**Mobile robot with a stand for one tote**

**Who needs it**
- Warehouses and assembly plants that move single totes between transfer stations, now by hand trolley.
- The robot drives itself. The stations lift the tote off and set it down.

**Load and stations**
- One Euro container, 600 x 400 mm, up to 270 mm high, with 50 kg in it.
- The tote's underside stands 780 ± 5 mm above the floor.
- Station fingers reach 100 mm in under both long sides, along the middle 150 mm and the last 120 mm at each end.
- Stations set the tote down within 10 mm of true.
- Without the tote, the deck takes 150 kg spread over it, for later load handlers.

**Driving**
- At least 1.3 m/s on level, smooth floors; ramps up to 7 %.
- Footprint within 800 x 650 mm; turns on the spot inside a 1.0 m circle.
- No more than 160 kg without the tote.
- Five hours between charges.
- Docks by itself on the sites' floor charger: two sprung contacts, 40 mm apart across the lane, tips 24 mm above the floor, 48 V, 15 A.

**Safety**
- To ISO 3691-4.
- Detects people on all sides, in a plane no higher than 200 mm.
- An emergency stop within reach from every side.
- One person can release and push it, even with a flat battery.

**Service and place**
- Battery and fuses can be reached with hand tools while the stand stays on.
- Indoors, dry, 5 to 40 °C.

**Volume and making**
- 60 a year.
- We have the usual works of a builder of small industrial vehicles: assembly, machining, plastics, sheet metal, welding, coating and electronics, with suppliers for castings, forgings, extrusions and drive parts.

The designer's answer:

**What the brief asks of the wheels**

I plan on 139 kg for the robot. With 150 kg on the deck that makes 289 kg; with a 2.5 kg tote and 50 kg in it, 191.5 kg.

- 7 % ramp: 289 × 9.81 × 0.07 = 198 N, plus 57 N of rolling drag at an assumed 2 %, makes 255 N.
- Starting there at 0.5 m/s² adds 145 N: 400 N in all, or 15 Nm on each of two 150 mm wheels.

**Choices that set the layout**

| Question | Chosen | Alternative, and why it loses |
|---|---|---|
| Turning | Two driven wheels at mid-length, four castors | Fixed wheels 260 mm toward one end: the far corner lies √(610² + 252²) = 660 mm from the turning centre, a 1.32 m circle |
| Floor contact | Each drive wheel shares a rocker with a front castor | Six wheels on a rigid frame: in a 7 % dip the middle ones hang 260 × 0.07 / 2 = 9 mm clear |
| Seeing people | Two 275° scanners in opposite corners, in a slot all round | One scanner at the front: blind behind |
| Tote stand | Four posts at the deck's ends | A closed pedestal stands over the battery and fuses |

**Rockers, for grip that grows with load**

The rocker's pivot lies 150 mm ahead of the axle. With the castors trailing, the drive wheels take (88/238) × (288/438) = 24 % of a central payload. Empty they press with about 520 N; 150 kg adds 360 N. The loaded ramp then needs a tyre friction of 255/880 = 0.29, and 400/880 = 0.45 to start on it. At a 7 % change of grade the rocker turns 2.6° of its 3°. A light spring adds 45 N at its tail.

The arm swings on a 20 mm pin. A fitted shank carries the bending into a boss in the side web, so the M16 stud only draws the collar home. I estimate 120 MPa in the pin's fillet in a loaded curve, still to be tested.

**Drive, wheel by wheel**

| Item | Needed | Given |
|---|---|---|
| Torque | 15 Nm | 1.27 × 16 × 0.9 = 18 Nm rated; reducer limit 30 Nm |
| Speed | 1.3 m/s | 3,000/16 = 187.5 rpm, 1.47 m/s |
| Holding on 7 %, both wheels | 198 N | 2 × 1 × 16 / 0.075 = 427 N |

The reducer sits inside a hollow spindle, and two 70 x 90 x 10 bearings outside it carry the wheel. The shaft passes torque only, through three pins in soft bushes: 30 / (3 × 0.03) = 333 N a pin at the peak.

**A slot for the scanners**

The covers stop at 163 mm and start again at 210 mm. The scan plane lies at about 181 mm. Only the core, 368 x 352 mm in plan, and a few cables cross the slot. Three set screws level each scanner by 0.6° each way; a key reaches them through its collar.

**Core, deck and stand**

The core is a welded box of 8 mm plates that key into each other. Four spacers carry the deck. Under the inner panel a loose plate closes a hatch of 360 x 452 mm. With 1,500 N across its middle, that plate sees 1,500 × 360 / 4 = 135 Nm on 4.2 cm³, or 32 MPa.

The posts are 40 x 30 x 2 mm tubes. With gear losses and 38 N of rolling drag, the brakes can slow the robot by (427/0.9 + 38)/191.5 = 2.7 m/s², which puts 35 N on each post's top and about 5 MPa at its foot. The tubes also hold the stand's cables. Between deck and top frame 354 mm stay free; the battery is 265 mm high with its handles, so it lifts out and leaves sideways.

The top frame's covers are 168 mm wide, so the tote overhangs by 116 mm a side for the station's fingers. Sloping guides centre it.

**Pieces, at 60 robots a year**

Laser cutting and folding need no tools of their own, so they make most pieces. The corner covers repeat four times a robot; 240 shots a year justify a mould for the lower and one for the upper corners.

| Pieces | Material | Process, and what it asks |
|---|---|---|
| Core, bridges, cradle | S235, mostly 8 mm | Laser, some folds; tabs and slots locate the welds |
| Swing arms | S235, 12 mm | Laser; eye and spindle seat bored in one set-up |
| Spindle, pivot pin, drive cap, coupling hub | C45 | Turned |
| Wheel hub | 6061 | Turned; tyre seat and bearing bore in one chucking |
| Scanner bracket | 6061 | Milled |
| Corner covers | ABS, 3.5 mm | Moulded; 1° draft |
| Corner caps, grip pockets | PA12 | Sintered |
| Skirts, side and end panels | 5052, 3 and 2 mm | Laser, one fold |
| Deck, hatch plate | 6061, 8 mm | Laser |
| Posts | S235 tube | Sawn |
| Head brackets, top frame, its covers | S235, 3 and 2 mm | Laser, folds |
| Tote guides | 304, 4 mm | Laser, folds; bare, as totes rub them |
| Charging bars, their block | Copper, phenolic laminate | Milled |

Bought: motors, reducers, brakes, encoders, bearings, tyres, castors, battery, scanners, controllers, switches and fasteners.

**Power and charging**

Current sizes the pack: two drives at 12 A and 2.5 A for the 24 V converter make 26.5 A, against 30 A steady. Two copper bars under the robot, 40 mm apart, lie 21 mm up with ramped ends, so they press the charger's contacts down by 3 mm.

**Cables that move, and cables that don't**

Each drive lead is tied on the swing arm and held again on the frame, so only the loop between the two flexes. The corners' leads cross the slot through grommets in the tray. Every lead of the power board is held above its plug.

**Building and opening it**

1. Weld and coat the core.
2. Build each drive on the bench and slide it onto its pin.
3. Fit servo drives, scanners, lower covers, castors and skirts.
4. Add the tray, battery, electronics plate and upper covers.
5. Lower the finished stand onto the spacers and plug it in through the hatch.

For service, four screws free the inner panel. Hatch plate and panel leave between the posts.

**Check against the brief**

- Tote load: met in the posts, with about 5 MPa against a yield of 235 MPa; the rest of the stand is to be load-tested.
- Tote height: met as drawn, 782 mm against 775 to 785 mm. The scatter of castors, welds and folds is still to be added up; it may raise the seat by 3 mm at most.
- Station fingers: met; the guides leave the middle 172 mm free at their widest, for 150 mm, and the last 134 mm at each end, for 120 mm. The reach is at least 113 mm, for 100 mm.
- Set-down error: met; the lips catch 14 mm at the sides and 16 mm at the ends.
- Deck load: met in the hatch plate, 32 MPa where 6061-T6 yields at about 240 MPa; the deck around it is to be load-tested.
- Speed: met, 1.47 m/s.
- Ramp: met in torque, holding and rocker travel; grip to be tested.
- Footprint: met, 721 x 591 mm over the stop buttons.
- Turning circle: met, about 910 mm.
- Mass: 139 kg estimated; to be weighed.
- Endurance: 120 W for electronics and 70 W for driving give 1,440/190 = 7.6 h; to be tested.
- Charger: met in position and height; docking by itself is to be tested.
- Detection: met in layout, at 181 mm. ISO 3691-4 is still to be assessed.
- Stops: met, with one at each of two opposite corners and one each on the stand's front and rear, 746 mm up and 285 mm in from either side. The corner buttons sit only 112 mm up, so without the stand's rear button one would have to stoop there. It takes the seventh way of the stand's junction box, which has eight.
- Pushing: missed with a flat pack. A sprung key switch lifts the brakes, but then it needs 24 V from outside, at the service socket. So no robot goes out without a small built-in 24 V reserve battery to lift the brakes, kept off until needed so that it doesn't run down with the pack; its capacity and place have to be worked out, and the model doesn't have it yet. The effort of pushing against the reducers is to be tested.
- Service: met. The battery, 124 x 320 mm, passes the 360 x 452 mm hatch, and its 265 mm height fits the 354 mm under the top frame; the fuses lie under the same hatch.
- Place: the fanless electronics are to be tested at 40 °C.
- Volume: the processes suit 60 a year; not costed.

The tail sets the brakes' size: with the 50 kg load 100 mm forward, it would lift at an estimated 3.1 m/s². Brakes of 1.5 Nm could give (640/0.9 + 38)/191.5 = 3.9 m/s², and only slipping tyres would prevent it. Those of 1 Nm give 2.7 m/s² and still hold the ramp. From 1.17 Nm each they too would reach 3.1 m/s², so how far their real torque exceeds 1 Nm is to be checked, and a stop tested on the grippiest floor.

Weaker brakes need longer scanner fields. The worst stop on the brakes alone is down a 7 % ramp with 150 kg on the deck: counting neither gear losses nor drag, (427 − 198)/289 = 0.79 m/s², or 1.4 m from 1.47 m/s. That takes a tyre friction of 427/880 = 0.49, more than starting on the ramp does. With less the robot slides further, so this stop is to be tested before the fields are set. At full speed I set the fields at least that far beyond the way the robot runs before the brakes bite, which is to be measured.

A weak spot stays open: at full droop, the left motor's lead comb passes 3 mm from the battery. Before release I have to work out how much of that the welds, the arm and the pack's play can use up; if it is all of it, the comb's foot must be cut back toward its screws.

design.py (build123d, millimetres) builds the pieces and their assembly, and ends with product, the parts list, where each made piece names the folder of its shop programs. Its other words: bodies: what moves as one, the first standing still; joins: how the copies of a body hold; joints: a tree, each at 0 in the pose drawn; stops: copies that meet at the end of a range; couples: gears, screws, belts and cables; rolls: how it runs on the floor; springs: their two ends; cables: drawn only; order: each copy with the way it comes from, and how far; show: about six seconds of the product at work; along: threaded on before the wire is fixed; carries: the load of its use; yearly: how many are made in a year; spec: the ratings, loads, sizes and flows of such a product; drives: what moves each axis; tools: tool points with their payload. Part 1 of 5:

FILE: design.py
"""Autonomous mobile robot with a four-post stand for one Euro tote."""

import math
from functools import cache

from build123d import *


SIDES = (-1, 1)

# ---------------------------------------------------------------- sizes: covers
BODY_L, BODY_W = 700, 570  # over the corner covers
CLIP, CLIP_R = 33, 8  # the clipped corners and their blend
PROUD, SKIN, SEAM = 5, 2, 0.5  # the corners stand proud of the panels
PANEL_X, PANEL_Y = BODY_L / 2 - PROUD, BODY_W / 2 - PROUD
WALL, WALL_BLEND, LINING = 3.5, 1.5, 14  # a corner's wall, its inside blend, and the room behind its face
DRAFT = 1  # the moulded corners' upright faces lean by this
SLOPE = math.tan(math.radians(DRAFT))
CLEARANCE, SKIRT_Z, LIGHT_Z, LIGHT_H = 25, 27, 49, 15
TAPER_Z, LOWER_TOP, SKIRT_TOP, SKIRT_T, LID_T, TAPER_CLIP = 128, 158, 163, 3, 3, 4
UPPER_Z, UPPER_TAPER_Z, LEDGE_Z, LEDGE_T, CORNER_FLOOR_T = 210, 222, 299, 3, 4
LOWER_Z, LID_Z, UPPER_TOP, SHELF_Z = LIGHT_Z + LIGHT_H + SEAM, LOWER_TOP - LID_T, LEDGE_Z + LEDGE_T, UPPER_Z + CORNER_FLOOR_T
NARROW, WIDE, TIP, WING_R = 94, 154, 150, 8  # a corner's reach along each face
LOWER_EDGE = [(NARROW, 0), (NARROW, LOWER_Z), (NARROW + 0.6, 98), (WIDE, 119), (TIP, LOWER_TOP - 2), (TIP, SKIRT_TOP + 5)]
UPPER_EDGE = [(TIP - 0.2, UPPER_Z - 5), (TIP, UPPER_Z + 6), (WIDE, 243), (NARROW + 0.8, 264), (NARROW, LEDGE_Z + 10)]
# The corners' outer and inner faces: depth behind the body's outline, height, and further clip
LOWER_OUTSIDE = [(0, LOWER_Z), (SLOPE * (TAPER_Z - LOWER_Z), TAPER_Z), (PROUD, LOWER_TOP, TAPER_CLIP)]
LOWER_INSIDE = [(depth + WALL, z) for depth, z in LOWER_OUTSIDE[:2]] + [(PROUD + WALL, LID_Z, TAPER_CLIP)]
UPPER_OUTSIDE = [(PROUD, UPPER_Z), (SLOPE * (UPPER_TOP - UPPER_TAPER_Z), UPPER_TAPER_Z), (0, UPPER_TOP)]
UPPER_INSIDE = [(PROUD + WALL - 1, SHELF_Z)] + [(depth + WALL, z) for depth, z in UPPER_OUTSIDE[1:]]
CAP_OUTSIDE = [(0, CLEARANCE), (0, LIGHT_Z)]
CAP_INSIDE = [(WALL, CLEARANCE), (WALL, LIGHT_Z - LID_T)]
LID_SEAM, LID_SLOT = 0.4, 4  # the seam round a lid, and the slot behind a plain corner's clipped face
LIP_FROM, LIP_DEPTH, LIP_T = 50, 15, 2.5  # two lips in a lower corner carry its lid
CUP, CUP_D, CUP_BORE, CUP_FLOOR, RIB_T, RIB_SPREAD = (135, 22), 13, 8, 9, 2.5, 11  # a lower corner stands on two cups with inserts
INSERT_HOLE, INSERT_L = 6, 8  # heat-set insert M5
CUPS, FOOT_HOLES, SHELF_W = [CUP, CUP[::-1]], [(100, 33), (33, 100)], 44  # an upper corner stands on its shelf
SIDE_FLANGE_Y, SIDE_FLANGE_X, SIDE_FLANGE_CUT = 200, 120, 16  # the side skirt's top
HANDLE_X, HANDLE_Y, HANDLE_L, HANDLE_W = -78, 248, 143, 25
POCKET_H, POCKET_WALL, POCKET_RIM, POCKET_PLAY, TYRE_GAP = 24, 2, 8, 0.4, 3  # the grip's pocket
END_FLANGE_X = 250
LOCK_X, ROSETTE_D, ROSETTE_T = 176, 26, 4
PANEL_FLANGE, PANEL_HOLE = 30, 20
SIDE_PANEL_HOLES, END_PANEL_HOLES = (-170, 0, 170), (-105, 105)
NECK_IN, NECK_CLIP, NECK_TOP, LEDGE_W = 17, 30, 342, 36
GASKET_W, GASKET_LIP, GASKET_FOOT, GASKET_H = 8, 1, 9, 8  # the black band over the neck; the deck squeezes it by a quarter
STOP_Z, SWITCH_Z, BUTTON_HOLE = 112, 248, 22.5  # IEC 60947-5-1 panel hole
LAMP_W, LAMP_H, LAMP_Z, LAMP_DEPTH, PCB_T, STANDOFF_L = 38, 38, 70, 18, 1.6, 10  # light board
LAMP_HOLES, LAMP_PLUG = [(-14, 14), (14, 14)], (0, 2)
HANGER_W, HANGER_T, HANGER_HEAD, HANGER_FOOT, HANGER_SLOT = 56, 4, 64, 48, 18  # lamp bracket, behind the clipped face
HANGER_HOLES, CAP_HOLES = [(57.5, -20), (57.5, 20)], [(41, -18), (41, 18)]

# ---------------------------------------------------------------- sizes: frame, all
FLOOR_Z, FLOOR_T, FRAME_X, FRAME_Y = 26, 8, 184, 176
FLOOR_TOP = FLOOR_Z + FLOOR_T
WEB_T, ARCH_W, ARCH_TOP, ARCH_R = 8, 92, 155, 30
TRAY_T, TRAY_IN = 4, 3
TRAY_Z = UPPER_Z - TRAY_T
BULKHEAD_T, BULKHEAD_R, SHELF_X, SHELF_Y = 8, 10, 246, 143
SHELF_STOCK, TRAY_HOLE = 1, 10  # both shelves are faced and tapped together once the frame is welded
BRIDGE_Z, BRIDGE_T, BRIDGE_CUT = 105, 10, 531
BRIDGE_TOP, FIX_Z = BRIDGE_Z + BRIDGE_T, BRIDGE_Z + BRIDGE_T / 2
BRIDGE_X, BRIDGE_Y = BODY_L / 2 - LINING, BODY_W / 2 - LINING
NOSE_X, NOSE_Y = PANEL_X - SKIRT_T - 0.5, 100  # backs the end skirt against a knock
TAB_L, TAB_PLAY, SHORT_TAB_L = 40, 0.2, 24  # the plates key into each other before they are welded
WEB_TAB_X, WEB_TAB_Z, BULKHEAD_TAB_Y, BRIDGE_TAB_Y = 110, 145, 100, 130
GUSSET_Y, GUSSET_L, GUSSET_H, GUSSET_T = 80, 70, 60, 8
TRAY_SCREW = (212, 70)
SKIRT_PILLAR = (262, 90)
RISER, RISER_HOLE = (205, 165), 28  # cable ways through the scanner slot, in the blind sectors
CASTOR, CASTOR_D, CASTOR_TRAIL, CASTOR_HOLES, CASTOR_PLATE_T = (260, 165), 80, 28, (60, 80), 4
CASTOR_WHEEL_W, CASTOR_WHEEL_Y = 22, 17
LOW_CASTOR_D, LOW_CASTOR_TRAIL, LOW_CASTOR_H = 63, 22, 85  # the front pair rides on the swing arms, under the bridge

# ---------------------------------------------------------------- sizes: wheel drive
WHEEL_D, WHEEL_W, HUB_D, TRACK = 150, 40, 125, 476
AXLE_Z = WHEEL_D / 2
RATIO, MOTOR_NM, MOTOR_RPM, GEAR_EFFICIENCY, GEAR_LIMIT_NM = 16, 1.27, 3000, 0.9, 30
# Each swing arm is a rocker with a drive wheel behind its pivot and a front castor ahead of it. The wheels so take a quarter
# of any payload, and follow a change of grade of 8 %. Empty, they press with 520 N. The body rests on the pivots and the rear
# castors; the pivots lie so far ahead that brakes of 1 Nm don't lift its tail in a stop, with 50 kg up to 100 off the tote's middle.
PIVOT_X, PIVOT_Z, ARM_Y, ARM_T, ARM_R, ARM_EYE_R, KEEL_AHEAD, TAIL_X = -150, 60, 200, 12, 52, 28, 8, 64
SADDLE_X, SADDLE_L, SADDLE_H, SHOE_T, SHOE_TONGUE, LUG_LAP = -190, 44, 14, 8, 30, 4  # the castor's shoe lies on the arm's saddle
PIN_D, PIN_FILLET, COLLAR_D, COLLAR_T, COLLAR_FLATS = 20, 2, 40, 6, 36  # 120 MPa in the fillet, in a curve at full load
SHANK_L, SHANK_FILLET, STUD, STUD_L = 22, 1, 16, 27
BOSS_D, BOSS_SEAT_D, BOSS_L, BOSS_PROUD = 40, 34, 24, 1
THRUST_D, THRUST_T, STUD_WASHER_T = 37, 4, 3  # EN 14399-6 and ISO 7089 washers
END_WASHER_D, END_WASHER_BORE, END_WASHER_T = 24, 17, 1.5  # DIN 988 support ring behind the clip
TUBE_D, TUBE_SEAT_D, TUBE_L, BUSH_D, BUSH_L, BUSH_FLANGE, BUSH_FLANGE_D = 38, 34, 60, 23, 16.5, 1.5, 30
END_PLAY = 0.3  # at each end of the pivot
COLLAR_TOP = BOSS_PROUD + COLLAR_T
TUBE_Z = COLLAR_TOP + THRUST_T + END_PLAY + BUSH_FLANGE
TUBE_SHOULDER = ARM_Y + ARM_T / 2 - FRAME_Y - TUBE_Z
JOURNAL_END = TUBE_Z + TUBE_L + BUSH_FLANGE + END_PLAY
CLIP_GROOVE_Z = JOURNAL_END + END_WASHER_T
SPRING_X, LUG_Z, LUG_T, LUG_SLOT, SEAT_Z, SEAT_T = 88, 48, 8, (19, 13), 136, 8
SPRING_D, SPRING_WIRE, SPRING_COILS, SPRING_FREE = 32, 2.5, 10, 110  # 1.5 N/mm and 45 N, for grip when empty
SPRING_L = SEAT_Z - LUG_Z - LUG_T
BUFFER_L, DROOP_Z, SWING = 70, 35.2, 3  # the buffer cushions the last 2.5 before the bump screw
BUMP_X, BUMP_Z, BUMP_SCREW_L, SEAT_TAB_X = 55, 115, 40, 72  # this screw stops the arm with the tyre 2 under the skirt
BUMP = -PIVOT_X * math.sin(math.radians(SWING))
# Along the axle, outward from the arm's outer face
PILOT_D, PILOT_L, FLANGE_D, FLANGE_T, FLANGE_PCD = 70, 5, 100, 9, 86
SEAL_D, SEAL_OD, SEAL_W, LIP_GRIP, CASE_GRIP = 75, 95, 7, 0.6, 0.2  # DIN 3760
BEARING_D, BEARING_OD, BEARING_W, BEARING_Z = 70, 90, 10, 22  # 61814
HUB_Z = (TRACK - WHEEL_W) / 2 - ARM_Y - ARM_T / 2
HUB_END, RING_Z = HUB_Z + WHEEL_W, BEARING_Z + 2 * BEARING_W
RING_GROOVE_D, RING_GROOVE_W, SPINDLE_END = 67, 2.65, 50  # DIN 471
GEAR_D, GEAR_FACE, GEAR_WALL, GEAR_PILOT, GEAR_PCD, GEAR_L = 60, 33, 7, 40, 52, 84
SHAFT_D, OUTPUT_D, KEY_W, KEY_L = 14, 16, 5, 25  # DIN 6885; 94 MPa on the key's flank at the peak torque
RIM_D, RIM_Z = HUB_D + 3, HUB_Z - 2  # the tyre's band is clamped between the hub's rim and the drive cap
CAP_T, CAP_PCD, CAP_HOLE_D, CAP_RECESS_D = 6, 107, 32, 83
CAP_FACE = HUB_END + CAP_T
# A pin-and-bush coupling passes the torque, 330 N a pin at the peak, and lets the wheel float on the reducer's shaft
COUPLING_BOSS_D, COUPLING_Z, COUPLING_D, COUPLING_T, COUPLING_END, COUPLING_FLAT = 30, 40, 80, 8, 68, 24
DRIVE_PINS, DRIVE_PIN_PCD, DRIVE_PIN_D, DRIVE_PIN_L, DRIVE_BUSH_D, DRIVE_BUSH_COLLAR = 3, 60, 10, 16, 18, (22, 1)
COUPLING_SET, COUPLING_SET_L = 4, 10  # one set screw bears on the key, and one on the shaft
MOTOR_FACE, MOTOR_L, MOTOR_FLANGE_T, MOTOR_CLIP, MOTOR_PILOT, MOTOR_PCD, TAIL_SHAFT_D = GEAR_FACE - GEAR_L, 82, 8, 19.5, 50, 70, 10
BRAKE_FACE, BRAKE_D, BRAKE_L, BRAKE_PCD, ENCODER_L = MOTOR_FACE - MOTOR_L, 56, 28, 48, 16
ENCODER_FACE = BRAKE_FACE - BRAKE_L
TAIL_FLAT, TAIL_SEAT_D, KEY_HOLE_D = 4, TAIL_SHAFT_D + 0.02, 4  # brake hub and encoder ring slide on, each with a set screw on the shaft's flat
BRAKE_HUB_D, BRAKE_SET_Z, ENCODER_RING_D, ENCODER_SET_Z, ENCODER_TURN = 16, BRAKE_FACE - 10, 24, ENCODER_FACE - 5, 120

# ---------------------------------------------------------------- sizes: sensors and electrics
SCANNER_IN, SCANNER_D, SCANNER_H, SCANNER_HOLE, SCANNER_LID = 67, 100, 80, 104, 145
MOUNT_T, MOUNT_TAIL_T, MOUNT_FRONT, MOUNT_STEP, MOUNT_END, MOUNT_W, MOUNT_EAR_W = 8, 5, -24, 40, 84, 60, 134
SCANNER_HOLES = [(u, v) for u in (-12, 28) for v in (-18, 18)]
MOUNT_HOLES, MOUNT_PILLARS, MOUNT_DOWELS = [(8, -58), (8, 58)], [(56, -30), (56, 30)], [(-8, 0), (52, 0)]
# Three set screws level the scan plane by 0.6 degrees each way. A key reaches them in the slot, through holes in the collar
MOUNT_JACKS, JACK_L, JACK_HOLE, MOUNT_GAP = [(-6, -58), (-6, 58), (70, 20)], 40, 6, 1
HOLD_D, HOLD_L, HOLD_THREAD_L, STACK_D = 8, 20, 11, 16  # ISO 7379 shoulder screws on DIN 2093 springs, 10.5 free and 200 N as fitted
STACK_L = HOLD_L - MOUNT_GAP - BRIDGE_T
SCANNER_Z = BRIDGE_TOP + MOUNT_GAP + MOUNT_T
SCANNER_COLLAR_T, SCANNER_COLLAR_SEAM = 2, 1  # the collar tilts with the scanner, clear of the corner and its lips
STATUS_LAMPS, STATUS_PITCH, STATUS_D = 5, 9, 3  # on the scanner's shoulder, so many degrees apart
DOWEL_L, DOWEL_PROUD, GROOVE_W, GROOVE_H = 10, 3, 4.1, 3
BATTERY_X, BATTERY_L, BATTERY_W, BATTERY_H, CRADLE_T = 104, 124, 320, 220, 3
BATTERY_TOP = FLOOR_TOP + CRADLE_T + BATTERY_H
BOW_Y, BOW_L, BOW_H, BOW_T = 90, 120, 45, 13  # the pack's two handles, over its centre of mass
SOCKET_OFF, SOCKET_SIZE, SOCKETS = -40, (28, 40, 18), {"signal": -55, "charge": 0, "power": 55}
STRAP_X, STRAP_W, STRAP_T, STRAP_Y, STRAP_HOLE_Y = BATTERY_X + 38, 40, 3, 168, 190
PAD_L, PAD_Y, PAD_T, PAD_GAP = 50, 130, 6, 4.2  # self-adhesive foam, squeezed by 30 %
CONTACT_X, CONTACT_L, CONTACT_W, CONTACT_LIP, CONTACT_LIP_T, CONTACT_Z = -102, 108, 70, 13, 9, FLOOR_Z
BAR_L, BAR_W, BAR_T, BAR_Y, BAR_HOLE_X, BAR_Z, BAR_TAP = 96, 20, 15, 20, 22, 21, 9
RAMP, RAMP_H = 15, CONTACT_Z - BAR_Z + 0.5  # both ends of a bar rise into the block
TERMINAL_H, TERMINAL_HOLE, CABLE_LUG_T, CABLE_LUG_L, CABLE_LUG_D, DISC_SPRING_T = 20, 13, 1, 22, 6, 1.5
SERVO_X, SERVO_Y, SERVO_SIZE = -104, 90, (96, 64, 50)
EAR, EAR_T = 7, 2  # from a unit's case to its fixing holes
PLATE_X0, PLATE_X1, PLATE_Y, PLATE_T = -175, 36, 222, 3  # it lifts out through the hatch
PLATE_TOP = UPPER_Z + PLATE_T
PLATE_HOLES = [(x, y) for x in (PLATE_X0 + 10, PLATE_X1 - 10) for y in (10 - PLATE_Y, PLATE_Y - 10)]
DROPS = [(-15, -138), (-15, 138)]  # cable ways down to the drive bay
RAIL_X, RAIL_L, RAIL_HOLE_Y, RAIL_H = -120, 390, 185, 7.5  # EN 60715 rail, 35 x 7.5
MODULE_L, MODULE_H = 90, 75
MODULES = {"Converter": (135, 40), "Safety controller": (55, 90), "IO module": (-30, 60), "Ethernet switch": (-92, 44), "Wireless client": (-142, 36)}  # y and width
BOARD_X, BOARD_L, BOARD_W, PLUG_X, FUSE_X = -8, 76, 190, -16, 10  # power board
BOARD_HOLES = [(x, (BOARD_W - 10) * (k / 3 - 0.5)) for x in (5 - BOARD_L / 2, BOARD_L / 2 - 5) for k in range(4)]
# Its latched plugs stand in a row: battery, contactor, both drives, converter, braking chopper and precharge contact; y, and the lead's diameter
BOARD_PLUGS = {"J1": (35, 9), "J2": (2, 9), "J3": (-78, 8), "J4": (78, 8), "J5": (61, 5), "J6": (-56, 6), "J7": (-26, 4)}
DRIVE_FUSES = [(FUSE_X, BOARD_PLUGS[name][0]) for name in ("J3", "J4")]
PEG_D, PEG_X, PEG_Y = 3, 3.01, 6.17  # Mega-Fit header, from the middle of its holes
BOARD_PEGS = [(PLUG_X + PEG_X, BOARD_PLUGS[name][0] + side * PEG_Y) for name in ("J3", "J4", "J6") for side in SIDES]
CONTACTOR_AT, CONTACTOR_SIZE = (-15, 185), (46, 46, 58)
COMPUTER_AT, COMPUTER_SIZE = (266, 0), (170, 90, 56)
SOUNDER_AT, SOUNDER_SIZE = (-285, -85), (44, 44, 26)
CHOPPER_AT, CHOPPER_SIZE = (-280, 40), (120, 60, 40)  # the steel tray takes its heat
JUNCTION_AT, JUNCTION_SIZE, JUNCTION_PITCH, JUNCTION_SOCKET_H = (-205, 0), (150, 30, 22), 18, 5
STRAP_EARTH_Z = 60  # antistatic strap

# ---------------------------------------------------------------- sizes: deck and stand
DECK_L, DECK_W, DECK_CLIP, DECK_T, DECK_TOP, DECK_FRAME_T = 682, 552, 31, 8, 360, 4
DECK_Z = DECK_TOP - DECK_T
DECK_FRAME_Z = DECK_Z - DECK_FRAME_T
INNER_L, INNER_W, INNER_CLIP, INNER_T, INSERT_W = 500, 516, 22, 4, 38
HATCH_L, HATCH_W, HATCH_LEDGE, HATCH_GRIP = 380, 472, 10, (100, 25, 170)  # under the inner panel
SPACER, SPACER_D, SPACER_FLATS, SPACER_STUD, SPACER_TAP = (230, 131), 25, 22, 12, 14
SPACER_TOP, SPACER_HOLE, SPACER_NUT_ROOM = DECK_TOP - DECK_FRAME_Z, 14, 28  # M12 studs guide the deck frame down, and take its nuts
SPACER_L = DECK_FRAME_Z - UPPER_Z
DECK_CORNER_SCREW = (318, 253)
DECK_EDGE_HOLES = [(DECK_L / 2 - 6, 0), (6 - DECK_L / 2, 0), (0, DECK_W / 2 - 6), (0, 6 - DECK_W / 2)]
ANTENNA_X, ANTENNA_D = 307, 46
POST, POST_W, POST_D, POST_WALL, POST_R, LEAN = (272, 49), 40, 30, 2, 5, 1.3
FOOT_SCREW, FOOT_WAY, WAY_D = 8, -8, 16  # from the post's middle, outward; an M8 plug passes beside a lead
HEAD_Z, HEAD_T, HEAD_X0, HEAD_WING_L, HEAD_WING_H, HEAD_TAB_W = 714, 3, 208, 40, 45, 20
POST_H = HEAD_Z - DECK_TOP
POST_TOP_Y = POST[1] + POST_H * math.tan(math.radians(LEAN))
HEAD_WAY, HEAD_WAY_D = (POST[0] - 1, POST_TOP_Y), 20
TOP_L, TOP_W, TOP_Z, TOP_T, COVER_H = 590, 168, 778, 3, 68
NEST, NEST_HOLE = 0.5, 6.5  # play a side between cover, top frame and head bracket, and the M5 holes that lie across bends
TOP_FRAME_Y = TOP_W / 2 - SKIN - NEST
HEAD_Y = TOP_FRAME_Y - TOP_T - NEST
FRONT_WING, REAR_WING = 125, 83
BUTTON_Z, BUTTON_Y, FACE_SCREW_Y, SIDE_SCREW = 746, 35, 66, (226, 741)
CLAMP_Z, CLAMP_L, CLAMP_H, CLAMP_TAB_W, CLAMP_TAB_L, CLAMP_BOLT = 608, 138, 36, 60, 16, (23, -8)
SLEEVE_D, SLEEVE_L = 10, POST_D - 0.3  # shorter than the posts are deep, so that the clamps spring onto them
BARREL_D, POST_HOLE_Z, POST_HOLE_D = 18, 570, 14  # the hole passes an M8 plug
GUIDE_T, END_GUIDE_W, END_GUIDE_X0, END_GUIDE_X1, END_FLARE, END_FLARE_L = 4, 174, 248, 295, 30, 42
SIDE_GUIDE_X, SIDE_GUIDE_W, SIDE_GUIDE_Y0, SIDE_GUIDE_Y1, SIDE_FLARE, SIDE_FLARE_L = 126, 40, 8, 191, 40, 36
SIDE_GUIDE_ROOT, SIDE_GUIDE_NECK_Y = 80, 150  # it widens under the tote
END_GUIDE_SCREW, SIDE_GUIDE_SCREWS = (262, 55), (18, 62)
TOTE_SENSOR_X, TOTE_SENSOR_HOLE = 60, 13
SEAT_TOP = TOP_Z + GUIDE_T
TOTE_L, TOTE_W, TOTE_H, TOTE_R, TOTE_WALL, TOTE_STEP, TOTE_STEP_H = 600, 400, 270, 20, 14, 18, 13  # Euro container

# ---------------------------------------------------------------- sizes: what grips the leads, all
COMB_T, COMB_BAR, COMB_FOOT, COMB_LEG, COMB_HOLE_X = 3, 22, 23, 16, 16
FINGER_W, FINGER_H, FINGER_HEAD = 7, 8, (10, 4)
TIE_T, TIE_W, EYE_T, EYE_D = 1.5, 4.5, 2.5, 9
# Each lead of a drive is tied on the swing arm and on the frame, so that only the loop between the two flexes
MOTOR_PLUG_Z, BRAKE_PLUG_Z, ENCODER_PLUG_Z = BRAKE_FACE + 20, BRAKE_FACE - 15, ENCODER_FACE - 8
MOTOR_COMB_X, MOTOR_COMB_TOP, SERVO_COMB_X, SERVO_COMB_GAP, SERVO_COMB_TOP = 12, 64, -55, 21, 72
DRIVE_LEADS = {"motor": (7, MOTOR_PLUG_Z, 16), "brake": (4, BRAKE_PLUG_Z, 0), "encoder": (5, ENCODER_PLUG_Z, -16)}  # diameter, and its finger on each comb
BOARD_COMB_X, BOARD_COMB_GAP, BOARD_COMB_TOP = BOARD_X + PLUG_X - 10, BOARD_W / 2 + 3, 59
# Leads in a split grommet: diameter, x and y
RISER_LEADS = {"scanner": (7, 4, -5), "data": (6, 5, 3), "light": (4, -2, 7), "stop": (4, -6, 1)}
DROP_LEADS = {"power": (8, -5, -5), "enable": (6, -4, 6), "encoder": (5, 4, 7), "charge": (5, 7, -2)}
POST_LANE, HEAD_LANE = 2.5, 4  # two leads of 4 can share a post
# Leads in a tie with a screw eye: diameter, distance from the screw, and height over the face that it is screwed to
RIGHT_TRUNK = {"scanner": (7, 10, 5), "data": (6, 16.5, 4.5), "stop": (4, 13.5, 9.5), "light": (4, 17.5, 9.5), "service": (4, 9, 10.5), "computer": (5, 17.5, 14), "charge": (7, 11.5, 15.5)}
LEFT_TRUNK = {"light": (4, 8.5, 3.5), "data": (5, 13, 4), "switch": (4, 9.5, 7.5), "can": (4, 13.5, 8.5)}
ONE_LEAD, SECOND_LEAD, ANTENNA_LEAD, CHOPPER_LEAD = (4, 8.5, 3.5), (4, 12.5, 3.5), (3, 12, 3), (6, 9.5, 4.5)
TRUNK_X, TRUNK_Y, TRUNK_H, CHOPPER_TIE = (170, 90, -20), 234, 100, (-181, -55)  # on pillars, clear of the battery's way out
DECK_TIE_X, DECK_TIE_Y, BRIDGE_TIE = (230, 30, -170), 248, (191, 205)

# ---------------------------------------------------------------- standard threads and screws
PITCH = {3: 0.5, 4: 0.7, 5: 0.8, 6: 1, 8: 1.25, 10: 1.5, 12: 1.75, 16: 2}
TAP_DRILL = {3: 2.5, 4: 3.3, 5: 4.2, 6: 5, 8: 6.8, 10: 8.5}
FREE = {3: 3.4, 4: 4.5, 5: 5.5, 6: 6.6, 8: 9, 10: 11, 12: 12.5}
CAP_HEAD = {3: (5.5, 2.5), 4: (7, 3), 5: (8.5, 4), 6: (10, 5), 8: (13, 6), 10: (16, 8)}  # ISO 4762: head, key
BUTTON_HEAD = {3: (5.7, 2), 4: (7.6, 2.5), 5: (9.5, 3), 6: (10.5, 4)}  # ISO 7380: head, key
SUNK_HEAD = 2.24  # ISO 10642: head over thread
CLINCH = {4: (5.4, 7.9), 5: (6.4, 8.7)}  # self-clinching nuts: hole, body
LEAD_IN = 0.5
ON, UNDER = (Align.CENTER, Align.CENTER, Align.MIN), (Align.CENTER, Align.CENTER, Align.MAX)


# ---------------------------------------------------------------- sketches and features
def four(x, y):
    return [(-x, -y), (x, -y), (x, y), (-x, y)]


def circle_of(count, pcd, start=0):
    turns = [math.radians(start + 360 * k / count) for k in range(count)]
    return [(pcd / 2 * math.cos(t), pcd / 2 * math.sin(t)) for t in turns]


def level(z):
    return Plane.XY.offset(z)


def facing(point, way):
    """The place of a screw or hole at point, whose mouth looks along way."""
    return Location(Plane(origin=point, z_dir=way))


def at_height(points, z, way=1):
    return [facing((x, y, z), (0, 0, way)) for x, y in points]


def outline(points, plane=Plane.XY):
    """A closed outline; a third number on a point rounds that corner."""
    flat = [p[:2] for p in points]
    clockwise = sum(a[0] * b[1] - b[0] * a[1] for a, b in zip(flat, flat[1:] + flat[:1])) < 0
    with BuildSketch(plane) as sketch:
        Polygon(*(flat[::-1] if clockwise else flat), align=None)
        for x, y, radius in (p for p in points if len(p) == 3):
            fillet(sketch.vertices().sort_by_distance((x, y, 0))[0], radius)
    return sketch.sketch


def octagon(length, width, clip, z=0, radius=3):
    with BuildSketch(level(z)) as sketch:
        Rectangle(length, width)
        chamfer(sketch.vertices(), clip)
        fillet(sketch.vertices(), radius)
    return sketch.sketch


def window(x0, x1, y0, y1, radius, plane=Plane.XY):
    with BuildSketch(plane) as sketch:
        with Locations(((x0 + x1) / 2, (y0 + y1) / 2)):
            RectangleRounded(abs(x1 - x0), abs(y1 - y0), radius)
    return sketch.sketch


def folded(points, thickness, radius, plane):
    """The section of a bent sheet: points run along one face, and the metal lies to their left."""
    ways = [(Vector(b) - Vector(a)).normalized() for a, b in zip(points, points[1:])]
    near, far = [], []
    for point, before, after in zip(points, ways[:1] + ways, ways + ways[-1:]):
        across = Vector(-before.Y - after.Y, before.X + after.X) * (thickness / (1 + before.dot(after)))
        turn = before.cross(after).Z
        radii = [(), ()] if abs(turn) < 1e-6 else [(radius + thickness,), (radius,)][:: 1 if turn > 0 else -1]
        near.append((*point, *radii[0]))
        far.append((point[0] + across.X, point[1] + across.Y, *radii[1]))
    return outline(near + far[::-1], plane)


def turned(profile, mode=Mode.ADD):
    """Revolves (diameter, z) points about the z axis."""
    revolve(outline([(d / 2, z, *r) for d, z, *r in profile], Plane.XZ), Axis.Z, mode=mode)


def block(x0, x1, y0, y1, z0, z1, mode=Mode.ADD):
    with Locations(((x0 + x1) / 2, (y0 + y1) / 2, (z0 + z1) / 2)):
        Box(abs(x1 - x0), abs(y1 - y0), abs(z1 - z0), mode=mode)


def tab(x, y, length, width, z0, z1, mode=Mode.ADD):
    """A plate's tongue; subtracted, its slot, which has play all round."""
    play = TAB_PLAY * (mode == Mode.SUBTRACT)
    block(x - (length + play) / 2, x + (length + play) / 2, y - (width + play) / 2, y + (width + play) / 2, z0, z1, mode)


def boss(d, height, places):
    with Locations(*places):
        Cylinder(d / 2, height, align=ON)


def bore(d, depth, places):
    with Locations(*places):
        Cylinder(d / 2, depth, align=UNDER, mode=Mode.SUBTRACT)


def countersink(size, depth, places):
    bore(FREE[size], depth, places)
    with Locations(*places):
        Cone(0, SUNK_HEAD * size / 2, SUNK_HEAD * size / 2, align=UNDER, mode=Mode.SUBTRACT)


def pilot_depth(size, depth):
    return math.ceil(depth + 3 * PITCH[size])


def blind_thread(size, depth, places):
    """A tapped hole, with the tap drill's run-out and point under it."""
    radius = TAP_DRILL[size] / 2
    bore(size, depth, places)
    bore(TAP_DRILL[size], pilot_depth(size, depth), places)
    with Locations(*[place * Pos(0, 0, -pilot_depth(size, depth)) for place in places]):
        Cone(0, radius, radius / math.tan(math.radians(59)), align=UNDER, mode=Mode.SUBTRACT)


def hexagon(flats, z):
    with BuildSketch(level(z)) as sketch:
        RegularPolygon(flats / 2, 6, major_radius=False)
    return sketch.sketch


def ears(size):
    """The two fixing holes of a bought unit of that case size."""
    return [(side * (size[0] / 2 + EAR), 0) for side in SIDES]


def comb_holes(gap):
    return [(COMB_HOLE_X, side * (gap + COMB_LEG / 2)) for side in SIDES]


def spots(place, points):
    """Where points of a piece lie in plan, once it is at that place."""
    return [tuple((place * Pos(x, y)).position)[:2] for x, y in points]


# A corner's own frame has its origin where the two outer faces would meet, and x and y run along them.
CORNERS = [Pos(x, y) * Rot(0, 0, 90 * k) for k, (x, y) in enumerate(four(BODY_L / 2, BODY_W / 2))]
SCANNER_CORNERS, PLAIN_CORNERS = CORNERS[0::2], CORNERS[1::2]
FACET = Location(Plane(origin=(CLIP / 2, CLIP / 2, 0), x_dir=(1, -1, 0), z_dir=(-1, -1, 0)))
SCANNER_FRAME = Pos(SCANNER_IN, SCANNER_IN) * Rot(0, 0, 45)
DIAGONAL = Pos(CLIP / 2, CLIP / 2) * Rot(0, 0, 45)  # x runs inward from the clipped face
STOP_FACE = FACET * Pos(0, STOP_Z, SLOPE * (LOWER_Z - STOP_Z)) * Rot(-DRAFT, 0, 0)
SWITCH_FACE = FACET * Pos(0, SWITCH_Z, SLOPE * (SWITCH_Z - UPPER_TOP)) * Rot(DRAFT, 0, 0)
LAMP_FRAME = FACET * Pos(0, LAMP_Z, -LAMP_DEPTH - PCB_T)
ENDS = [Rot(0, 0, 180), Rot(0, 0, 0)]  # the front end, then the rear
FLANKS = [Rot(0, 0, 0), Rot(0, 0, 180)]  # the near side, then the far
CONTACT_HOLES = [(x, y) for x, y in four(CONTACT_L / 2 + CONTACT_LIP / 2, CONTACT_W / 2 - 12)]
BAR_HOLES, TERMINAL_HOLES = four(BAR_HOLE_X, BAR_Y), [(0, side * BAR_Y) for side in SIDES]
SERVO_PLACES = [Pos(SERVO_X, side * SERVO_Y, FLOOR_TOP) for side in SIDES]
COMPUTER_PLACE = Pos(*COMPUTER_AT, UPPER_Z) * Rot(0, 0, 90)
SOUNDER_PLACE = Pos(*SOUNDER_AT, UPPER_Z) * Rot(0, 0, 90)
CHOPPER_PLACE = Pos(*CHOPPER_AT, UPPER_Z) * Rot(0, 0, 90)
TRAY_UNITS = [(COMPUTER_PLACE, COMPUTER_SIZE), (SOUNDER_PLACE, SOUNDER_SIZE), (CHOPPER_PLACE, CHOPPER_SIZE)]
CONTACTOR_PLACE = Pos(*CONTACTOR_AT, PLATE_TOP)
JUNCTION_PLACE = Pos(*JUNCTION_AT, DECK_FRAME_Z) * Rot(180, 0, 0) * Rot(0, 0, 90)
CASTOR_PATTERN = four(CASTOR_HOLES[0] / 2, CASTOR_HOLES[1] / 2)
CASTOR_SCREWS = [spot for side in SIDES for spot in spots(Pos(CASTOR[0], side * CASTOR[1]), CASTOR_PATTERN)]
PANEL_SCREWS = [(x, side * (PANEL_Y - PANEL_HOLE)) for side in SIDES for x in SIDE_PANEL_HOLES] + [(side * (PANEL_X - PANEL_HOLE), y) for side in SIDES for y in END_PANEL_HOLES]
CORNER_SCREWS = [spot for corner in CORNERS for spot in spots(corner, FOOT_HOLES)]
CUP_SCREWS = [spot for corner in CORNERS for spot in spots(corner, CUPS)]
HANGER_SCREWS = [spot for corner in CORNERS for spot in spots(corner * DIAGONAL, HANGER_HOLES)]
STRAP_SCREWS = [(STRAP_X, side * STRAP_HOLE_Y) for side in SIDES]
SERVO_COMBS = [Pos(SERVO_COMB_X, side * SERVO_Y, FLOOR_TOP) for side in SIDES]
BOARD_COMB = Pos(BOARD_COMB_X, 0, PLATE_TOP) * Rot(0, 0, 180)
SERVO_COMB_SCREWS, BOARD_COMB_SCREWS = [spot for place in SERVO_COMBS for spot in spots(place, comb_holes(SERVO_COMB_GAP))], spots(BOARD_COMB, comb_holes(BOARD_COMB_GAP))
PLATE_NUTS = [(RAIL_X, side * RAIL_HOLE_Y) for side in SIDES] + spots(CONTACTOR_PLACE, ears(CONTACTOR_SIZE)) + BOARD_COMB_SCREWS
# A tie's own frame has its origin at the screw, x toward the leads, and y along them.
RIGHT_TIES = [Pos(x, TRUNK_Y, UPPER_Z + TRUNK_H) * Rot(0, 0, -90) for x in TRUNK_X]
LEFT_TIES = [Pos(x, -TRUNK_Y, UPPER_Z + TRUNK_H) * Rot(0, 0, 90) for x in TRUNK_X[:2]]
PILLAR_TIES = [*RIGHT_TIES, *LEFT_TIES, Pos(*CHOPPER_TIE, UPPER_Z + TRUNK_H) * Rot(0, 0, -90)]
DECK_TIES = [Pos(x, side * DECK_TIE_Y, DECK_FRAME_Z) * Rot(0, 0, -90 * side) * Rot(180, 0, 0) for side in SIDES for x in DECK_TIE_X]
BRIDGE_TIES = [Pos(x, y, BRIDGE_TOP) * Rot(0, 0, 180 * (x < 0)) for x, y in four(*BRIDGE_TIE)]
TRUNK_PILLARS = [spot for tie in PILLAR_TIES for spot in spots(tie, [(0, 0)])]
END_GUIDE_HOLES = four(*END_GUIDE_SCREW)
SIDE_GUIDE_HOLES = [(x, math.copysign(hole, y)) for x, y in four(SIDE_GUIDE_X, 1) for hole in SIDE_GUIDE_SCREWS]
TOTE_SENSOR_SCREWS = [(TOTE_SENSOR_X, side * TOTE_SENSOR_HOLE) for side in SIDES]


# ---------------------------------------------------------------- frame
def make_floor_plate():
    with BuildPart() as part:
        Box(2 * FRAME_X, 2 * FRAME_Y, FLOOR_T, align=ON)
        extrude(window(CONTACT_X - CONTACT_L / 2 - 0.5, CONTACT_X + CONTACT_L / 2 + 0.5, -CONTACT_W / 2 - 0.5, CONTACT_W / 2 + 0.5, 5), FLOOR_T, mode=Mode.SUBTRACT)
        for x, y in four(WEB_TAB_X, FRAME_Y - WEB_T / 2):
            tab(x, y, TAB_L, WEB_T, 0, FLOOR_T, Mode.SUBTRACT)
        for x, y in four(FRAME_X - BULKHEAD_T / 2, BULKHEAD_TAB_Y):
            tab(x, y, BULKHEAD_T, TAB_L, 0, FLOOR_T, Mode.SUBTRACT)
        bore(5, FLOOR_T, at_height(spots(Pos(CONTACT_X, 0), CONTACT_HOLES), FLOOR_T))
        bore(4, FLOOR_T, at_height([spot for place in SERVO_PLACES for spot in spots(place, ears(SERVO_SIZE))] + SERVO_COMB_SCREWS, FLOOR_T))
    return part.part


def make_side_web():
    """Keys into the floor plate and both bulkheads; the drive swings in its arch."""
    half, height, arch = FRAME_X - BULKHEAD_T, TRAY_Z - FLOOR_TOP, ARCH_TOP - FLOOR_TOP
    with BuildPart() as part:
        extrude(outline([(-half, 0), (-ARCH_W / 2, 0), (-ARCH_W / 2, arch, ARCH_R), (ARCH_W / 2, arch, ARCH_R), (ARCH_W / 2, 0), (half, 0), (half, height), (-half, height)]), WEB_T / 2, both=True)
        for side in SIDES:
            tab(side * WEB_TAB_X, -FLOOR_T / 2, TAB_L, FLOOR_T, -WEB_T / 2, WEB_T / 2)
            tab(side * (half + BULKHEAD_T / 2), WEB_TAB_Z - FLOOR_TOP, BULKHEAD_T, TAB_L, -WEB_T / 2, WEB_T / 2)
        tab(SEAT_TAB_X, SEAT_Z + SEAT_T / 2 - FLOOR_TOP, SHORT_TAB_L, SEAT_T, -WEB_T / 2, WEB_T / 2, Mode.SUBTRACT)
        bore(BOSS_SEAT_D, WEB_T, at_height([(PIVOT_X, PIVOT_Z - FLOOR_TOP)], WEB_T / 2))
    return part.part


BOSS_SPIGOT_D, BOSS_END = BOSS_SEAT_D - TAB_PLAY, BOSS_PROUD - BOSS_L


def make_pivot_boss():
    """Welded into a side web from the inside. The pin's shank fits its bore, and collar and washer bear on its bare faces."""
    mouth = PIN_D + 2 * SHANK_FILLET
    with BuildPart() as part:
        turned([
            (mouth, BOSS_PROUD), (BOSS_SPIGOT_D - 2 * LEAD_IN, BOSS_PROUD), (BOSS_SPIGOT_D, BOSS_PROUD - LEAD_IN), (BOSS_SPIGOT_D, -WEB_T), (BOSS_D, -WEB_T),
            (BOSS_D, BOSS_END + LEAD_IN), (BOSS_D - 2 * LEAD_IN, BOSS_END), (PIN_D, BOSS_END), (PIN_D, BOSS_PROUD - SHANK_FILLET),
        ])
    return part.part


def bulkhead_blank():
    """Closes the core; its top folds outward as a shelf for the upper tray."""
    height, reach, shoulder = TRAY_Z - FLOOR_TOP + SHELF_STOCK, SHELF_X - FRAME_X + BULKHEAD_T, TRAY_Z - FLOOR_TOP - 24
    with BuildPart() as part:
        extrude(folded([(reach, height), (0, height), (0, 0)], BULKHEAD_T, BULKHEAD_R, Plane.XZ), FRAME_Y, both=True)
        for side in SIDES:
            notch = [(side * SHELF_Y, shoulder, 6), (side * (FRAME_Y + 9), shoulder), (side * (FRAME_Y + 9), height + 9), (side * SHELF_Y, height + 9)]
            extrude(outline(notch, Plane.YZ), reach, mode=Mode.SUBTRACT)
            tab(BULKHEAD_T / 2, side * BULKHEAD_TAB_Y, BULKHEAD_T, TAB_L, -FLOOR_T, 0)
            for y, z, width, high in ((FRAME_Y - WEB_T / 2, WEB_TAB_Z, WEB_T, TAB_L), (BRIDGE_TAB_Y, FIX_Z, TAB_L, BRIDGE_T)):
                tab(BULKHEAD_T / 2, side * y, BULKHEAD_T, width, z - FLOOR_TOP - (high + TAB_PLAY) / 2, z - FLOOR_TOP + (high + TAB_PLAY) / 2, Mode.SUBTRACT)
    return part.part


SHELF_HOLES = [(x - FRAME_X + BULKHEAD_T, side * y) for x, y in (SPACER, TRAY_SCREW) for side in SIDES]


def make_bulkhead():
    """Its shelf is faced level with the other one, so that the four deck spacers stand upright and at their pitch."""
    height = TRAY_Z - FLOOR_TOP
    with BuildPart() as part:
        add(bulkhead_blank())
        block(0, SHELF_X, -FRAME_Y, FRAME_Y, height, height + SHELF_STOCK, Mode.SUBTRACT)
        bore(8, BULKHEAD_T, at_height(SHELF_HOLES, height))
        bore(5, BULKHEAD_T, [facing((BULKHEAD_T, 0, STRAP_EARTH_Z - FLOOR_TOP), (1, 0, 0))])
    return part.part


def make_castor_bridge():
    """Carries a scanner, the lower covers and, at the rear, two castors; the side skirts' screws go into its ears."""
    ear0, ear1, ear_y = LOCK_X - 11, LOCK_X + 11, PANEL_Y - SKIRT_T
    half = [(NOSE_X, NOSE_Y, 5), (BRIDGE_X, NOSE_Y + 10, 5), (BRIDGE_X, BRIDGE_CUT - BRIDGE_X, 5), (BRIDGE_CUT - BRIDGE_Y, BRIDGE_Y, 5), (ear1, BRIDGE_Y), (ear1, ear_y), (ear0, ear_y), (ear0, ear_y - 30, 5), (FRAME_X, ear_y - 50, 10)]
    mount = CORNERS[2] * SCANNER_FRAME
    with BuildPart() as part:
        extrude(outline(half + [(x, -y, *r) for x, y, *r in half[::-1]]), BRIDGE_T)
        extrude(window(FRAME_X + 30, BRIDGE_X - 30, 20 - GUSSET_Y, GUSSET_Y - 20, 15), BRIDGE_T, mode=Mode.SUBTRACT)
        for side in SIDES:
            tab(FRAME_X - BULKHEAD_T / 2, side * BRIDGE_TAB_Y, BULKHEAD_T, TAB_L, 0, BRIDGE_T)
            tab(FRAME_X + GUSSET_L / 2, side * GUSSET_Y, SHORT_TAB_L, GUSSET_T, 0, BRIDGE_T, Mode.SUBTRACT)
        bore(8, BRIDGE_T, at_height(CASTOR_SCREWS, BRIDGE_T))
        bore(FREE[HOLD_D], BRIDGE_T, at_height(spots(mount, MOUNT_HOLES), BRIDGE_T))
        bore(4, BRIDGE_T, at_height(spots(mount, MOUNT_DOWELS), BRIDGE_T))
        bore(5, BRIDGE_T, at_height([(SKIRT_PILLAR[0], side * SKIRT_PILLAR[1]) for side in SIDES], BRIDGE_T))
        blind_thread(6, 16, [facing((LOCK_X, side * ear_y, BRIDGE_T / 2), (0, side, 0)) for side in SIDES])
        bore(5, BRIDGE_T, at_height([(x, y) for x, y in HANGER_SCREWS if x > 0], BRIDGE_T))
        bore(FREE[5], BRIDGE_T, at_height([(x, y) for x, y in CUP_SCREWS if x > 0], BRIDGE_T))
        bore(4, BRIDGE_T, at_height([(x, y) for x, y in four(*BRIDGE_TIE) if x > 0], BRIDGE_T))
    return part.part


def make_gusset():
    """Holds a bridge square to its bulkhead; the clipped corner clears their weld."""
    with BuildPart() as part:
        extrude(outline([(8, 0), (GUSSET_L, 0), (GUSSET_L, -10), (10, -GUSSET_H), (0, -GUSSET_H), (0, -8)]), GUSSET_T / 2, both=True)
        tab(GUSSET_L / 2, BRIDGE_T / 2, SHORT_TAB_L, BRIDGE_T, -GUSSET_T / 2, GUSSET_T / 2)
    return part.part


def make_spring_seat():
    """Takes the spring, the droop screw and the bump screw. It is turned over for the other side."""
    root, reach, bump = FRAME_Y - ARM_Y, SPRING_D / 2, BUMP_X - SPRING_X
    with BuildPart() as part:
        extrude(outline([(bump - 7, root), (26, root), (18, reach, 8), (0, reach), (bump - 13, reach - 5, 8)]), SEAT_T / 2, both=True)
        tab(SEAT_TAB_X - SPRING_X, root - WEB_T / 2, SHORT_TAB_L, WEB_T, -SEAT_T / 2, SEAT_T / 2)
        bore(10, SEAT_T, at_height([(0, 0), (bump, 0)], SEAT_T / 2))
    return part.part


def make_battery_cradle():
    """Goes in once the core is welded; its bends clear the fillets."""
    with BuildPart() as part:
        for plane, across, along in ((Plane.XZ, BATTERY_L, BATTERY_W), (Plane.YZ, BATTERY_W, BATTERY_L)):
            half = across / 2 + CRADLE_T + 0.5
            extrude(folded([(-half, 30), (-half, 0), (half, 0), (half, 30)], CRADLE_T, CRADLE_T, plane), along / 2 - 20, both=True)
        for side in SIDES:  # slots for the fillet welds
            extrude(window(-15, 15, side * 30, side * 110, 14), CRADLE_T, mode=Mode.SUBTRACT)
    return part.part


def make_upper_tray():
    with BuildPart() as part:
        extrude(octagon(2 * (PANEL_X - TRAY_IN), 2 * (PANEL_Y - TRAY_IN), CLIP - 3), TRAY_T)
        extrude(window(PLATE_X0 + 3, PLATE_X1 - 14, 23 - PLATE_Y, PLATE_Y - 23, 10), TRAY_T, mode=Mode.SUBTRACT)
        extrude(window(BATTERY_X - BATTERY_L / 2 - 2, BATTERY_X + BATTERY_L / 2 + 2, -BATTERY_W / 2 - 2, BATTERY_W / 2 + 2, 5), TRAY_T, mode=Mode.SUBTRACT)
        bore(RISER_HOLE, TRAY_T, at_height(four(*RISER), TRAY_T))
        bore(TRAY_HOLE, TRAY_T, at_height(four(*SPACER) + four(*TRAY_SCREW), TRAY_T))
        bore(4, TRAY_T, at_height(PLATE_HOLES + STRAP_SCREWS + PANEL_SCREWS + CORNER_SCREWS + TRUNK_PILLARS, TRAY_T))
        bore(4, TRAY_T, at_height([spot for place, size in TRAY_UNITS for spot in spots(place, ears(size))], TRAY_T))
    return part.part

def make_battery_strap():
    rise, end = BATTERY_TOP + PAD_GAP - UPPER_Z, STRAP_HOLE_Y + 12
    with BuildPart() as part:
        extrude(folded([(-end, 0), (-STRAP_Y, 0), (-STRAP_Y, rise), (STRAP_Y, rise), (STRAP_Y, 0), (end, 0)], STRAP_T, STRAP_T, Plane.YZ), STRAP_W / 2, both=True)
        bore(FREE[4], STRAP_T, at_height([(0, side * STRAP_HOLE_Y) for side in SIDES], STRAP_T))
    return part.part


def make_battery_pad():
    """Takes up the scatter in the pack's height, and presses it into its cradle."""
    with BuildPart() as part:
        extrude(window(2 - STRAP_W / 2, STRAP_W / 2 - 2, -PAD_L / 2, PAD_L / 2, 3), PAD_T)
    return part.part


def make_electronics_plate():
    with BuildPart() as part:
        extrude(window(PLATE_X0, PLATE_X1, -PLATE_Y, PLATE_Y, 6), PLATE_T)
        bore(RISER_HOLE, PLATE_T, at_height(DROPS, PLATE_T))
        bore(FREE[4], PLATE_T, at_height(PLATE_HOLES, PLATE_T))
        bore(CLINCH[4][0], PLATE_T, at_height(PLATE_NUTS, PLATE_T))
        bore(4.2, PLATE_T, at_height(spots(Pos(BOARD_X, 0), BOARD_HOLES), PLATE_T))  # self-clinching standoffs
    return part.part


def make_contact_block():
    """Insulates the two charging bars; it hangs through the floor plate by its lips."""
    lip_z = FLOOR_TOP - CONTACT_Z
    with BuildPart() as part:
        extrude(window(-CONTACT_L / 2, CONTACT_L / 2, -CONTACT_W / 2, CONTACT_W / 2, 6), lip_z)
        extrude(window(-CONTACT_L / 2 - CONTACT_LIP, CONTACT_L / 2 + CONTACT_LIP, -CONTACT_W / 2, CONTACT_W / 2, 6, level(lip_z)), CONTACT_LIP_T)
        for side in SIDES:
            extrude(window(-BAR_L / 2 - 2, BAR_L / 2 + 2, side * BAR_Y - BAR_W / 2 - 0.2, side * BAR_Y + BAR_W / 2 + 0.2, 2.5), BAR_Z + BAR_T - CONTACT_Z, mode=Mode.SUBTRACT)
        bore(FREE[5], CONTACT_LIP_T, at_height(CONTACT_HOLES, lip_z + CONTACT_LIP_T))
        bore(FREE[6], lip_z + CONTACT_LIP_T, at_height(BAR_HOLES, lip_z + CONTACT_LIP_T))
        bore(TERMINAL_HOLE, lip_z + CONTACT_LIP_T, at_height(TERMINAL_HOLES, lip_z + CONTACT_LIP_T))
    return part.part


def bar_outline():
    end, flat = BAR_L / 2, BAR_L / 2 - RAMP_H / math.tan(math.radians(RAMP))
    return outline([(-flat, 0), (flat, 0), (end, RAMP_H), (end, BAR_T), (-end, BAR_T), (-end, RAMP_H)])


def make_contact_bar():
    """Seen from the side. The outer holes fasten it; the terminal post seats on the copper at the middle one, clear of the block."""
    with BuildPart() as part:
        extrude(bar_outline(), BAR_W / 2, both=True)
        blind_thread(6, BAR_TAP, [facing((x, BAR_T, 0), (0, 1, 0)) for x in (-BAR_HOLE_X, 0, BAR_HOLE_X)])
    return part.part


def mount_outline():
    half = [(MOUNT_FRONT, MOUNT_W / 2, 8), (MOUNT_JACKS[0][0] - 8, MOUNT_EAR_W / 2, 8), (MOUNT_HOLES[0][0] + 10, MOUNT_EAR_W / 2, 8), (MOUNT_END, MOUNT_W / 2, 10)]
    return outline(half + [(u, -v, r) for u, v, r in half[::-1]])


def make_scanner_bracket():
    """Slides in and out under the upper tray, with scanner and collar: its groove runs along two dowels and stops on the outer one.
    Two sprung screws from under the bridge hold it down on its three set screws, and stay tight while these are turned."""
    with BuildPart() as part:
        extrude(mount_outline(), MOUNT_T)
        block(MOUNT_STEP, MOUNT_END, -MOUNT_EAR_W, MOUNT_EAR_W, MOUNT_TAIL_T, MOUNT_T, Mode.SUBTRACT)
        countersink(5, MOUNT_T, at_height(SCANNER_HOLES, 0, -1))
        bore(6, MOUNT_T, at_height(MOUNT_HOLES, MOUNT_T))
        bore(5, MOUNT_T, at_height(MOUNT_JACKS, MOUNT_T))
        bore(4, MOUNT_T, at_height(MOUNT_PILLARS, MOUNT_T))
        with BuildSketch():
            SlotCenterPoint((MOUNT_END, 0), MOUNT_DOWELS[0], GROOVE_W)
        extrude(amount=GROOVE_H, mode=Mode.SUBTRACT)
    return part.part


# ---------------------------------------------------------------- suspension and wheel
def tangent(point, radius, way):
    """Where a line from that point touches a circle about the origin; way 1 lies counter-clockwise of the point."""
    turn = math.atan2(point[1], point[0]) + way * math.acos(radius / math.hypot(*point))
    return (radius * math.cos(turn), radius * math.sin(turn))


ARM_EYE = (PIVOT_X, PIVOT_Z - AXLE_Z)


def arm_shoulder(x):
    """A point of the tail's top edge, which lies level under the bump screw at the end of the swing."""
    swing = math.radians(SWING)
    return (x, ARM_EYE[1] + (BUMP_Z - PIVOT_Z) / math.cos(swing) - (x - PIVOT_X) * math.tan(swing))


def make_swing_arm():
    """About the wheel's axle, with the pivot eye and the castor's saddle ahead, and the spring's tail behind."""
    lug, saddle, nose = LUG_Z + LUG_T / 2 - AXLE_Z, LOW_CASTOR_H - AXLE_Z, SADDLE_X - SADDLE_L / 2
    keel, heel, tail = (PIVOT_X - KEEL_AHEAD, ARM_EYE[1] - ARM_EYE_R), (nose + SADDLE_L + 8, saddle), (TAIL_X, lug - 16)
    with BuildPart() as part:
        with BuildSketch():
            Circle(ARM_R)
            add(outline([heel, (nose, saddle), (nose, saddle - SADDLE_H), (*keel, ARM_EYE_R), tangent(keel, ARM_R, 1), (0, 0), tangent(heel, ARM_R, -1)]))
            add(outline([(0, 0), tangent(tail, ARM_R, -1), tail, arm_shoulder(TAIL_X), arm_shoulder(0)]))
        extrude(amount=ARM_T / 2, both=True)
        tab(SADDLE_X, saddle + SHOE_T / 2, SHORT_TAB_L, SHOE_T, -ARM_T / 2, ARM_T / 2)
        block(TAIL_X - LUG_LAP, TAIL_X, lug - (LUG_T + TAB_PLAY) / 2, lug + (LUG_T + TAB_PLAY) / 2, -ARM_T / 2, ARM_T / 2, Mode.SUBTRACT)
        bore(PILOT_D, ARM_T, [Pos(0, 0, ARM_T / 2)])
        bore(TUBE_SEAT_D, ARM_T, [Pos(*ARM_EYE, ARM_T / 2)])
        bore(FREE[6], ARM_T, at_height(circle_of(6, FLANGE_PCD), ARM_T / 2))
    return part.part


def make_castor_shoe():
    """About the front castor's swivel, with a tongue that keys onto the arm's saddle. It is turned over for the other side."""
    x, y = CASTOR_HOLES[0] / 2 + 10, CASTOR_HOLES[1] / 2 + 10
    middle, arm = SADDLE_X + CASTOR[0], ARM_Y - CASTOR[1]
    end, inner, outer = middle + SADDLE_L / 2, arm - SHOE_TONGUE / 2, arm + SHOE_TONGUE / 2
    with BuildPart() as part:
        extrude(outline([(-x, -y, 8), (x, -y, 8), (middle, inner, 8), (end, inner, 3), (end, outer, 3), (-x, outer, 8)]), SHOE_T / 2, both=True)
        tab(middle, arm, SHORT_TAB_L, ARM_T, -SHOE_T / 2, SHOE_T / 2, Mode.SUBTRACT)
        bore(8, SHOE_T, at_height(CASTOR_PATTERN, SHOE_T / 2))
    return part.part


def make_spring_lug():
    """Its fork and the notch in the arm's tail lap into each other."""
    half, root, gap = SPRING_D / 2, TAIL_X - SPRING_X - 2 * LUG_LAP, (ARM_T + TAB_PLAY) / 2
    side = [(root, half - 3), (-half, half), (half + 4, half, 8)]
    with BuildPart() as part:
        extrude(outline(side + [(x, -y, *r) for x, y, *r in side[::-1]]), LUG_T)
        block(root, root + LUG_LAP, -gap, gap, 0, LUG_T, Mode.SUBTRACT)
        with BuildSketch():
            SlotOverall(*LUG_SLOT)
        extrude(amount=LUG_T, mode=Mode.SUBTRACT)
    return part.part


TUBE_SPIGOT_D = TUBE_SEAT_D - 0.03


def make_pivot_tube():
    """Its spigot fits the arm's bored eye, and its shoulder sets it square and at its depth."""
    edge = LEAD_IN
    with BuildPart() as part:
        turned([
            (BUSH_D + 2 * edge, 0), (TUBE_SPIGOT_D - 2 * edge, 0), (TUBE_SPIGOT_D, edge), (TUBE_SPIGOT_D, TUBE_SHOULDER), (TUBE_D, TUBE_SHOULDER),
            (TUBE_D, TUBE_L - edge), (TUBE_D - 2 * edge, TUBE_L), (BUSH_D + 2 * edge, TUBE_L), (BUSH_D, TUBE_L - edge), (BUSH_D, edge),
        ])
    return part.part


PIN_JOURNAL_D, PIN_SHANK_D, PIN_END, SHANK_END = PIN_D - 0.05, PIN_D - 0.02, CLIP_GROOVE_Z + 5, BOSS_PROUD - SHANK_L
PIN_TIP_D, PIN_GROOVE_D, PIN_GROOVE_W, STUD_RELIEF_D, STUD_RELIEF_W, STUD_END = 16.8, 12, 1.35, 13, 4, SHANK_END - STUD_L  # groove: DIN 6799


def make_pivot_pin():
    """The shank carries the bending into the boss, and the M16 stud only draws the collar home; the arm swings on the journal."""
    groove = [(PIN_TIP_D, CLIP_GROOVE_Z), (PIN_GROOVE_D, CLIP_GROOVE_Z), (PIN_GROOVE_D, CLIP_GROOVE_Z + PIN_GROOVE_W), (PIN_TIP_D, CLIP_GROOVE_Z + PIN_GROOVE_W)]
    tip = [(PIN_JOURNAL_D, JOURNAL_END - LEAD_IN), (PIN_JOURNAL_D - 2 * LEAD_IN, JOURNAL_END), (PIN_TIP_D, JOURNAL_END), *groove, (PIN_TIP_D, PIN_END - 1), (PIN_TIP_D - 2, PIN_END), (0, PIN_END)]
    stud = [(0, STUD_END), (STUD - 3, STUD_END), (STUD, STUD_END + 1.5), (STUD, SHANK_END - STUD_RELIEF_W), (STUD_RELIEF_D, SHANK_END - STUD_RELIEF_W), (STUD_RELIEF_D, SHANK_END)]
    fitted = [(PIN_SHANK_D - 2, SHANK_END), (PIN_SHANK_D, SHANK_END + 1), (PIN_SHANK_D, BOSS_PROUD, SHANK_FILLET)]
    with BuildPart() as part:
        turned([*stud, *fitted, (COLLAR_D, BOSS_PROUD), (COLLAR_D, COLLAR_TOP), (PIN_JOURNAL_D, COLLAR_TOP, PIN_FILLET), *tip])
        for side in SIDES:
            block(side * COLLAR_FLATS / 2, side * COLLAR_D, -COLLAR_D, COLLAR_D, BOSS_PROUD, COLLAR_TOP, Mode.SUBTRACT)
    return part.part


def make_spring():
    with BuildPart() as part:
        boss(SPRING_D, SPRING_L, [Pos()])
        bore(SPRING_D - 2 * SPRING_WIRE, SPRING_L, [Pos(0, 0, SPRING_L)])
    return part.part


SPINDLE_SEAT_D, SPINDLE_PILOT_D, SPINDLE_BORE, SPINDLE_RECESS = BEARING_D - 0.01, PILOT_D - 0.04, GEAR_D + 1, GEAR_D + 2
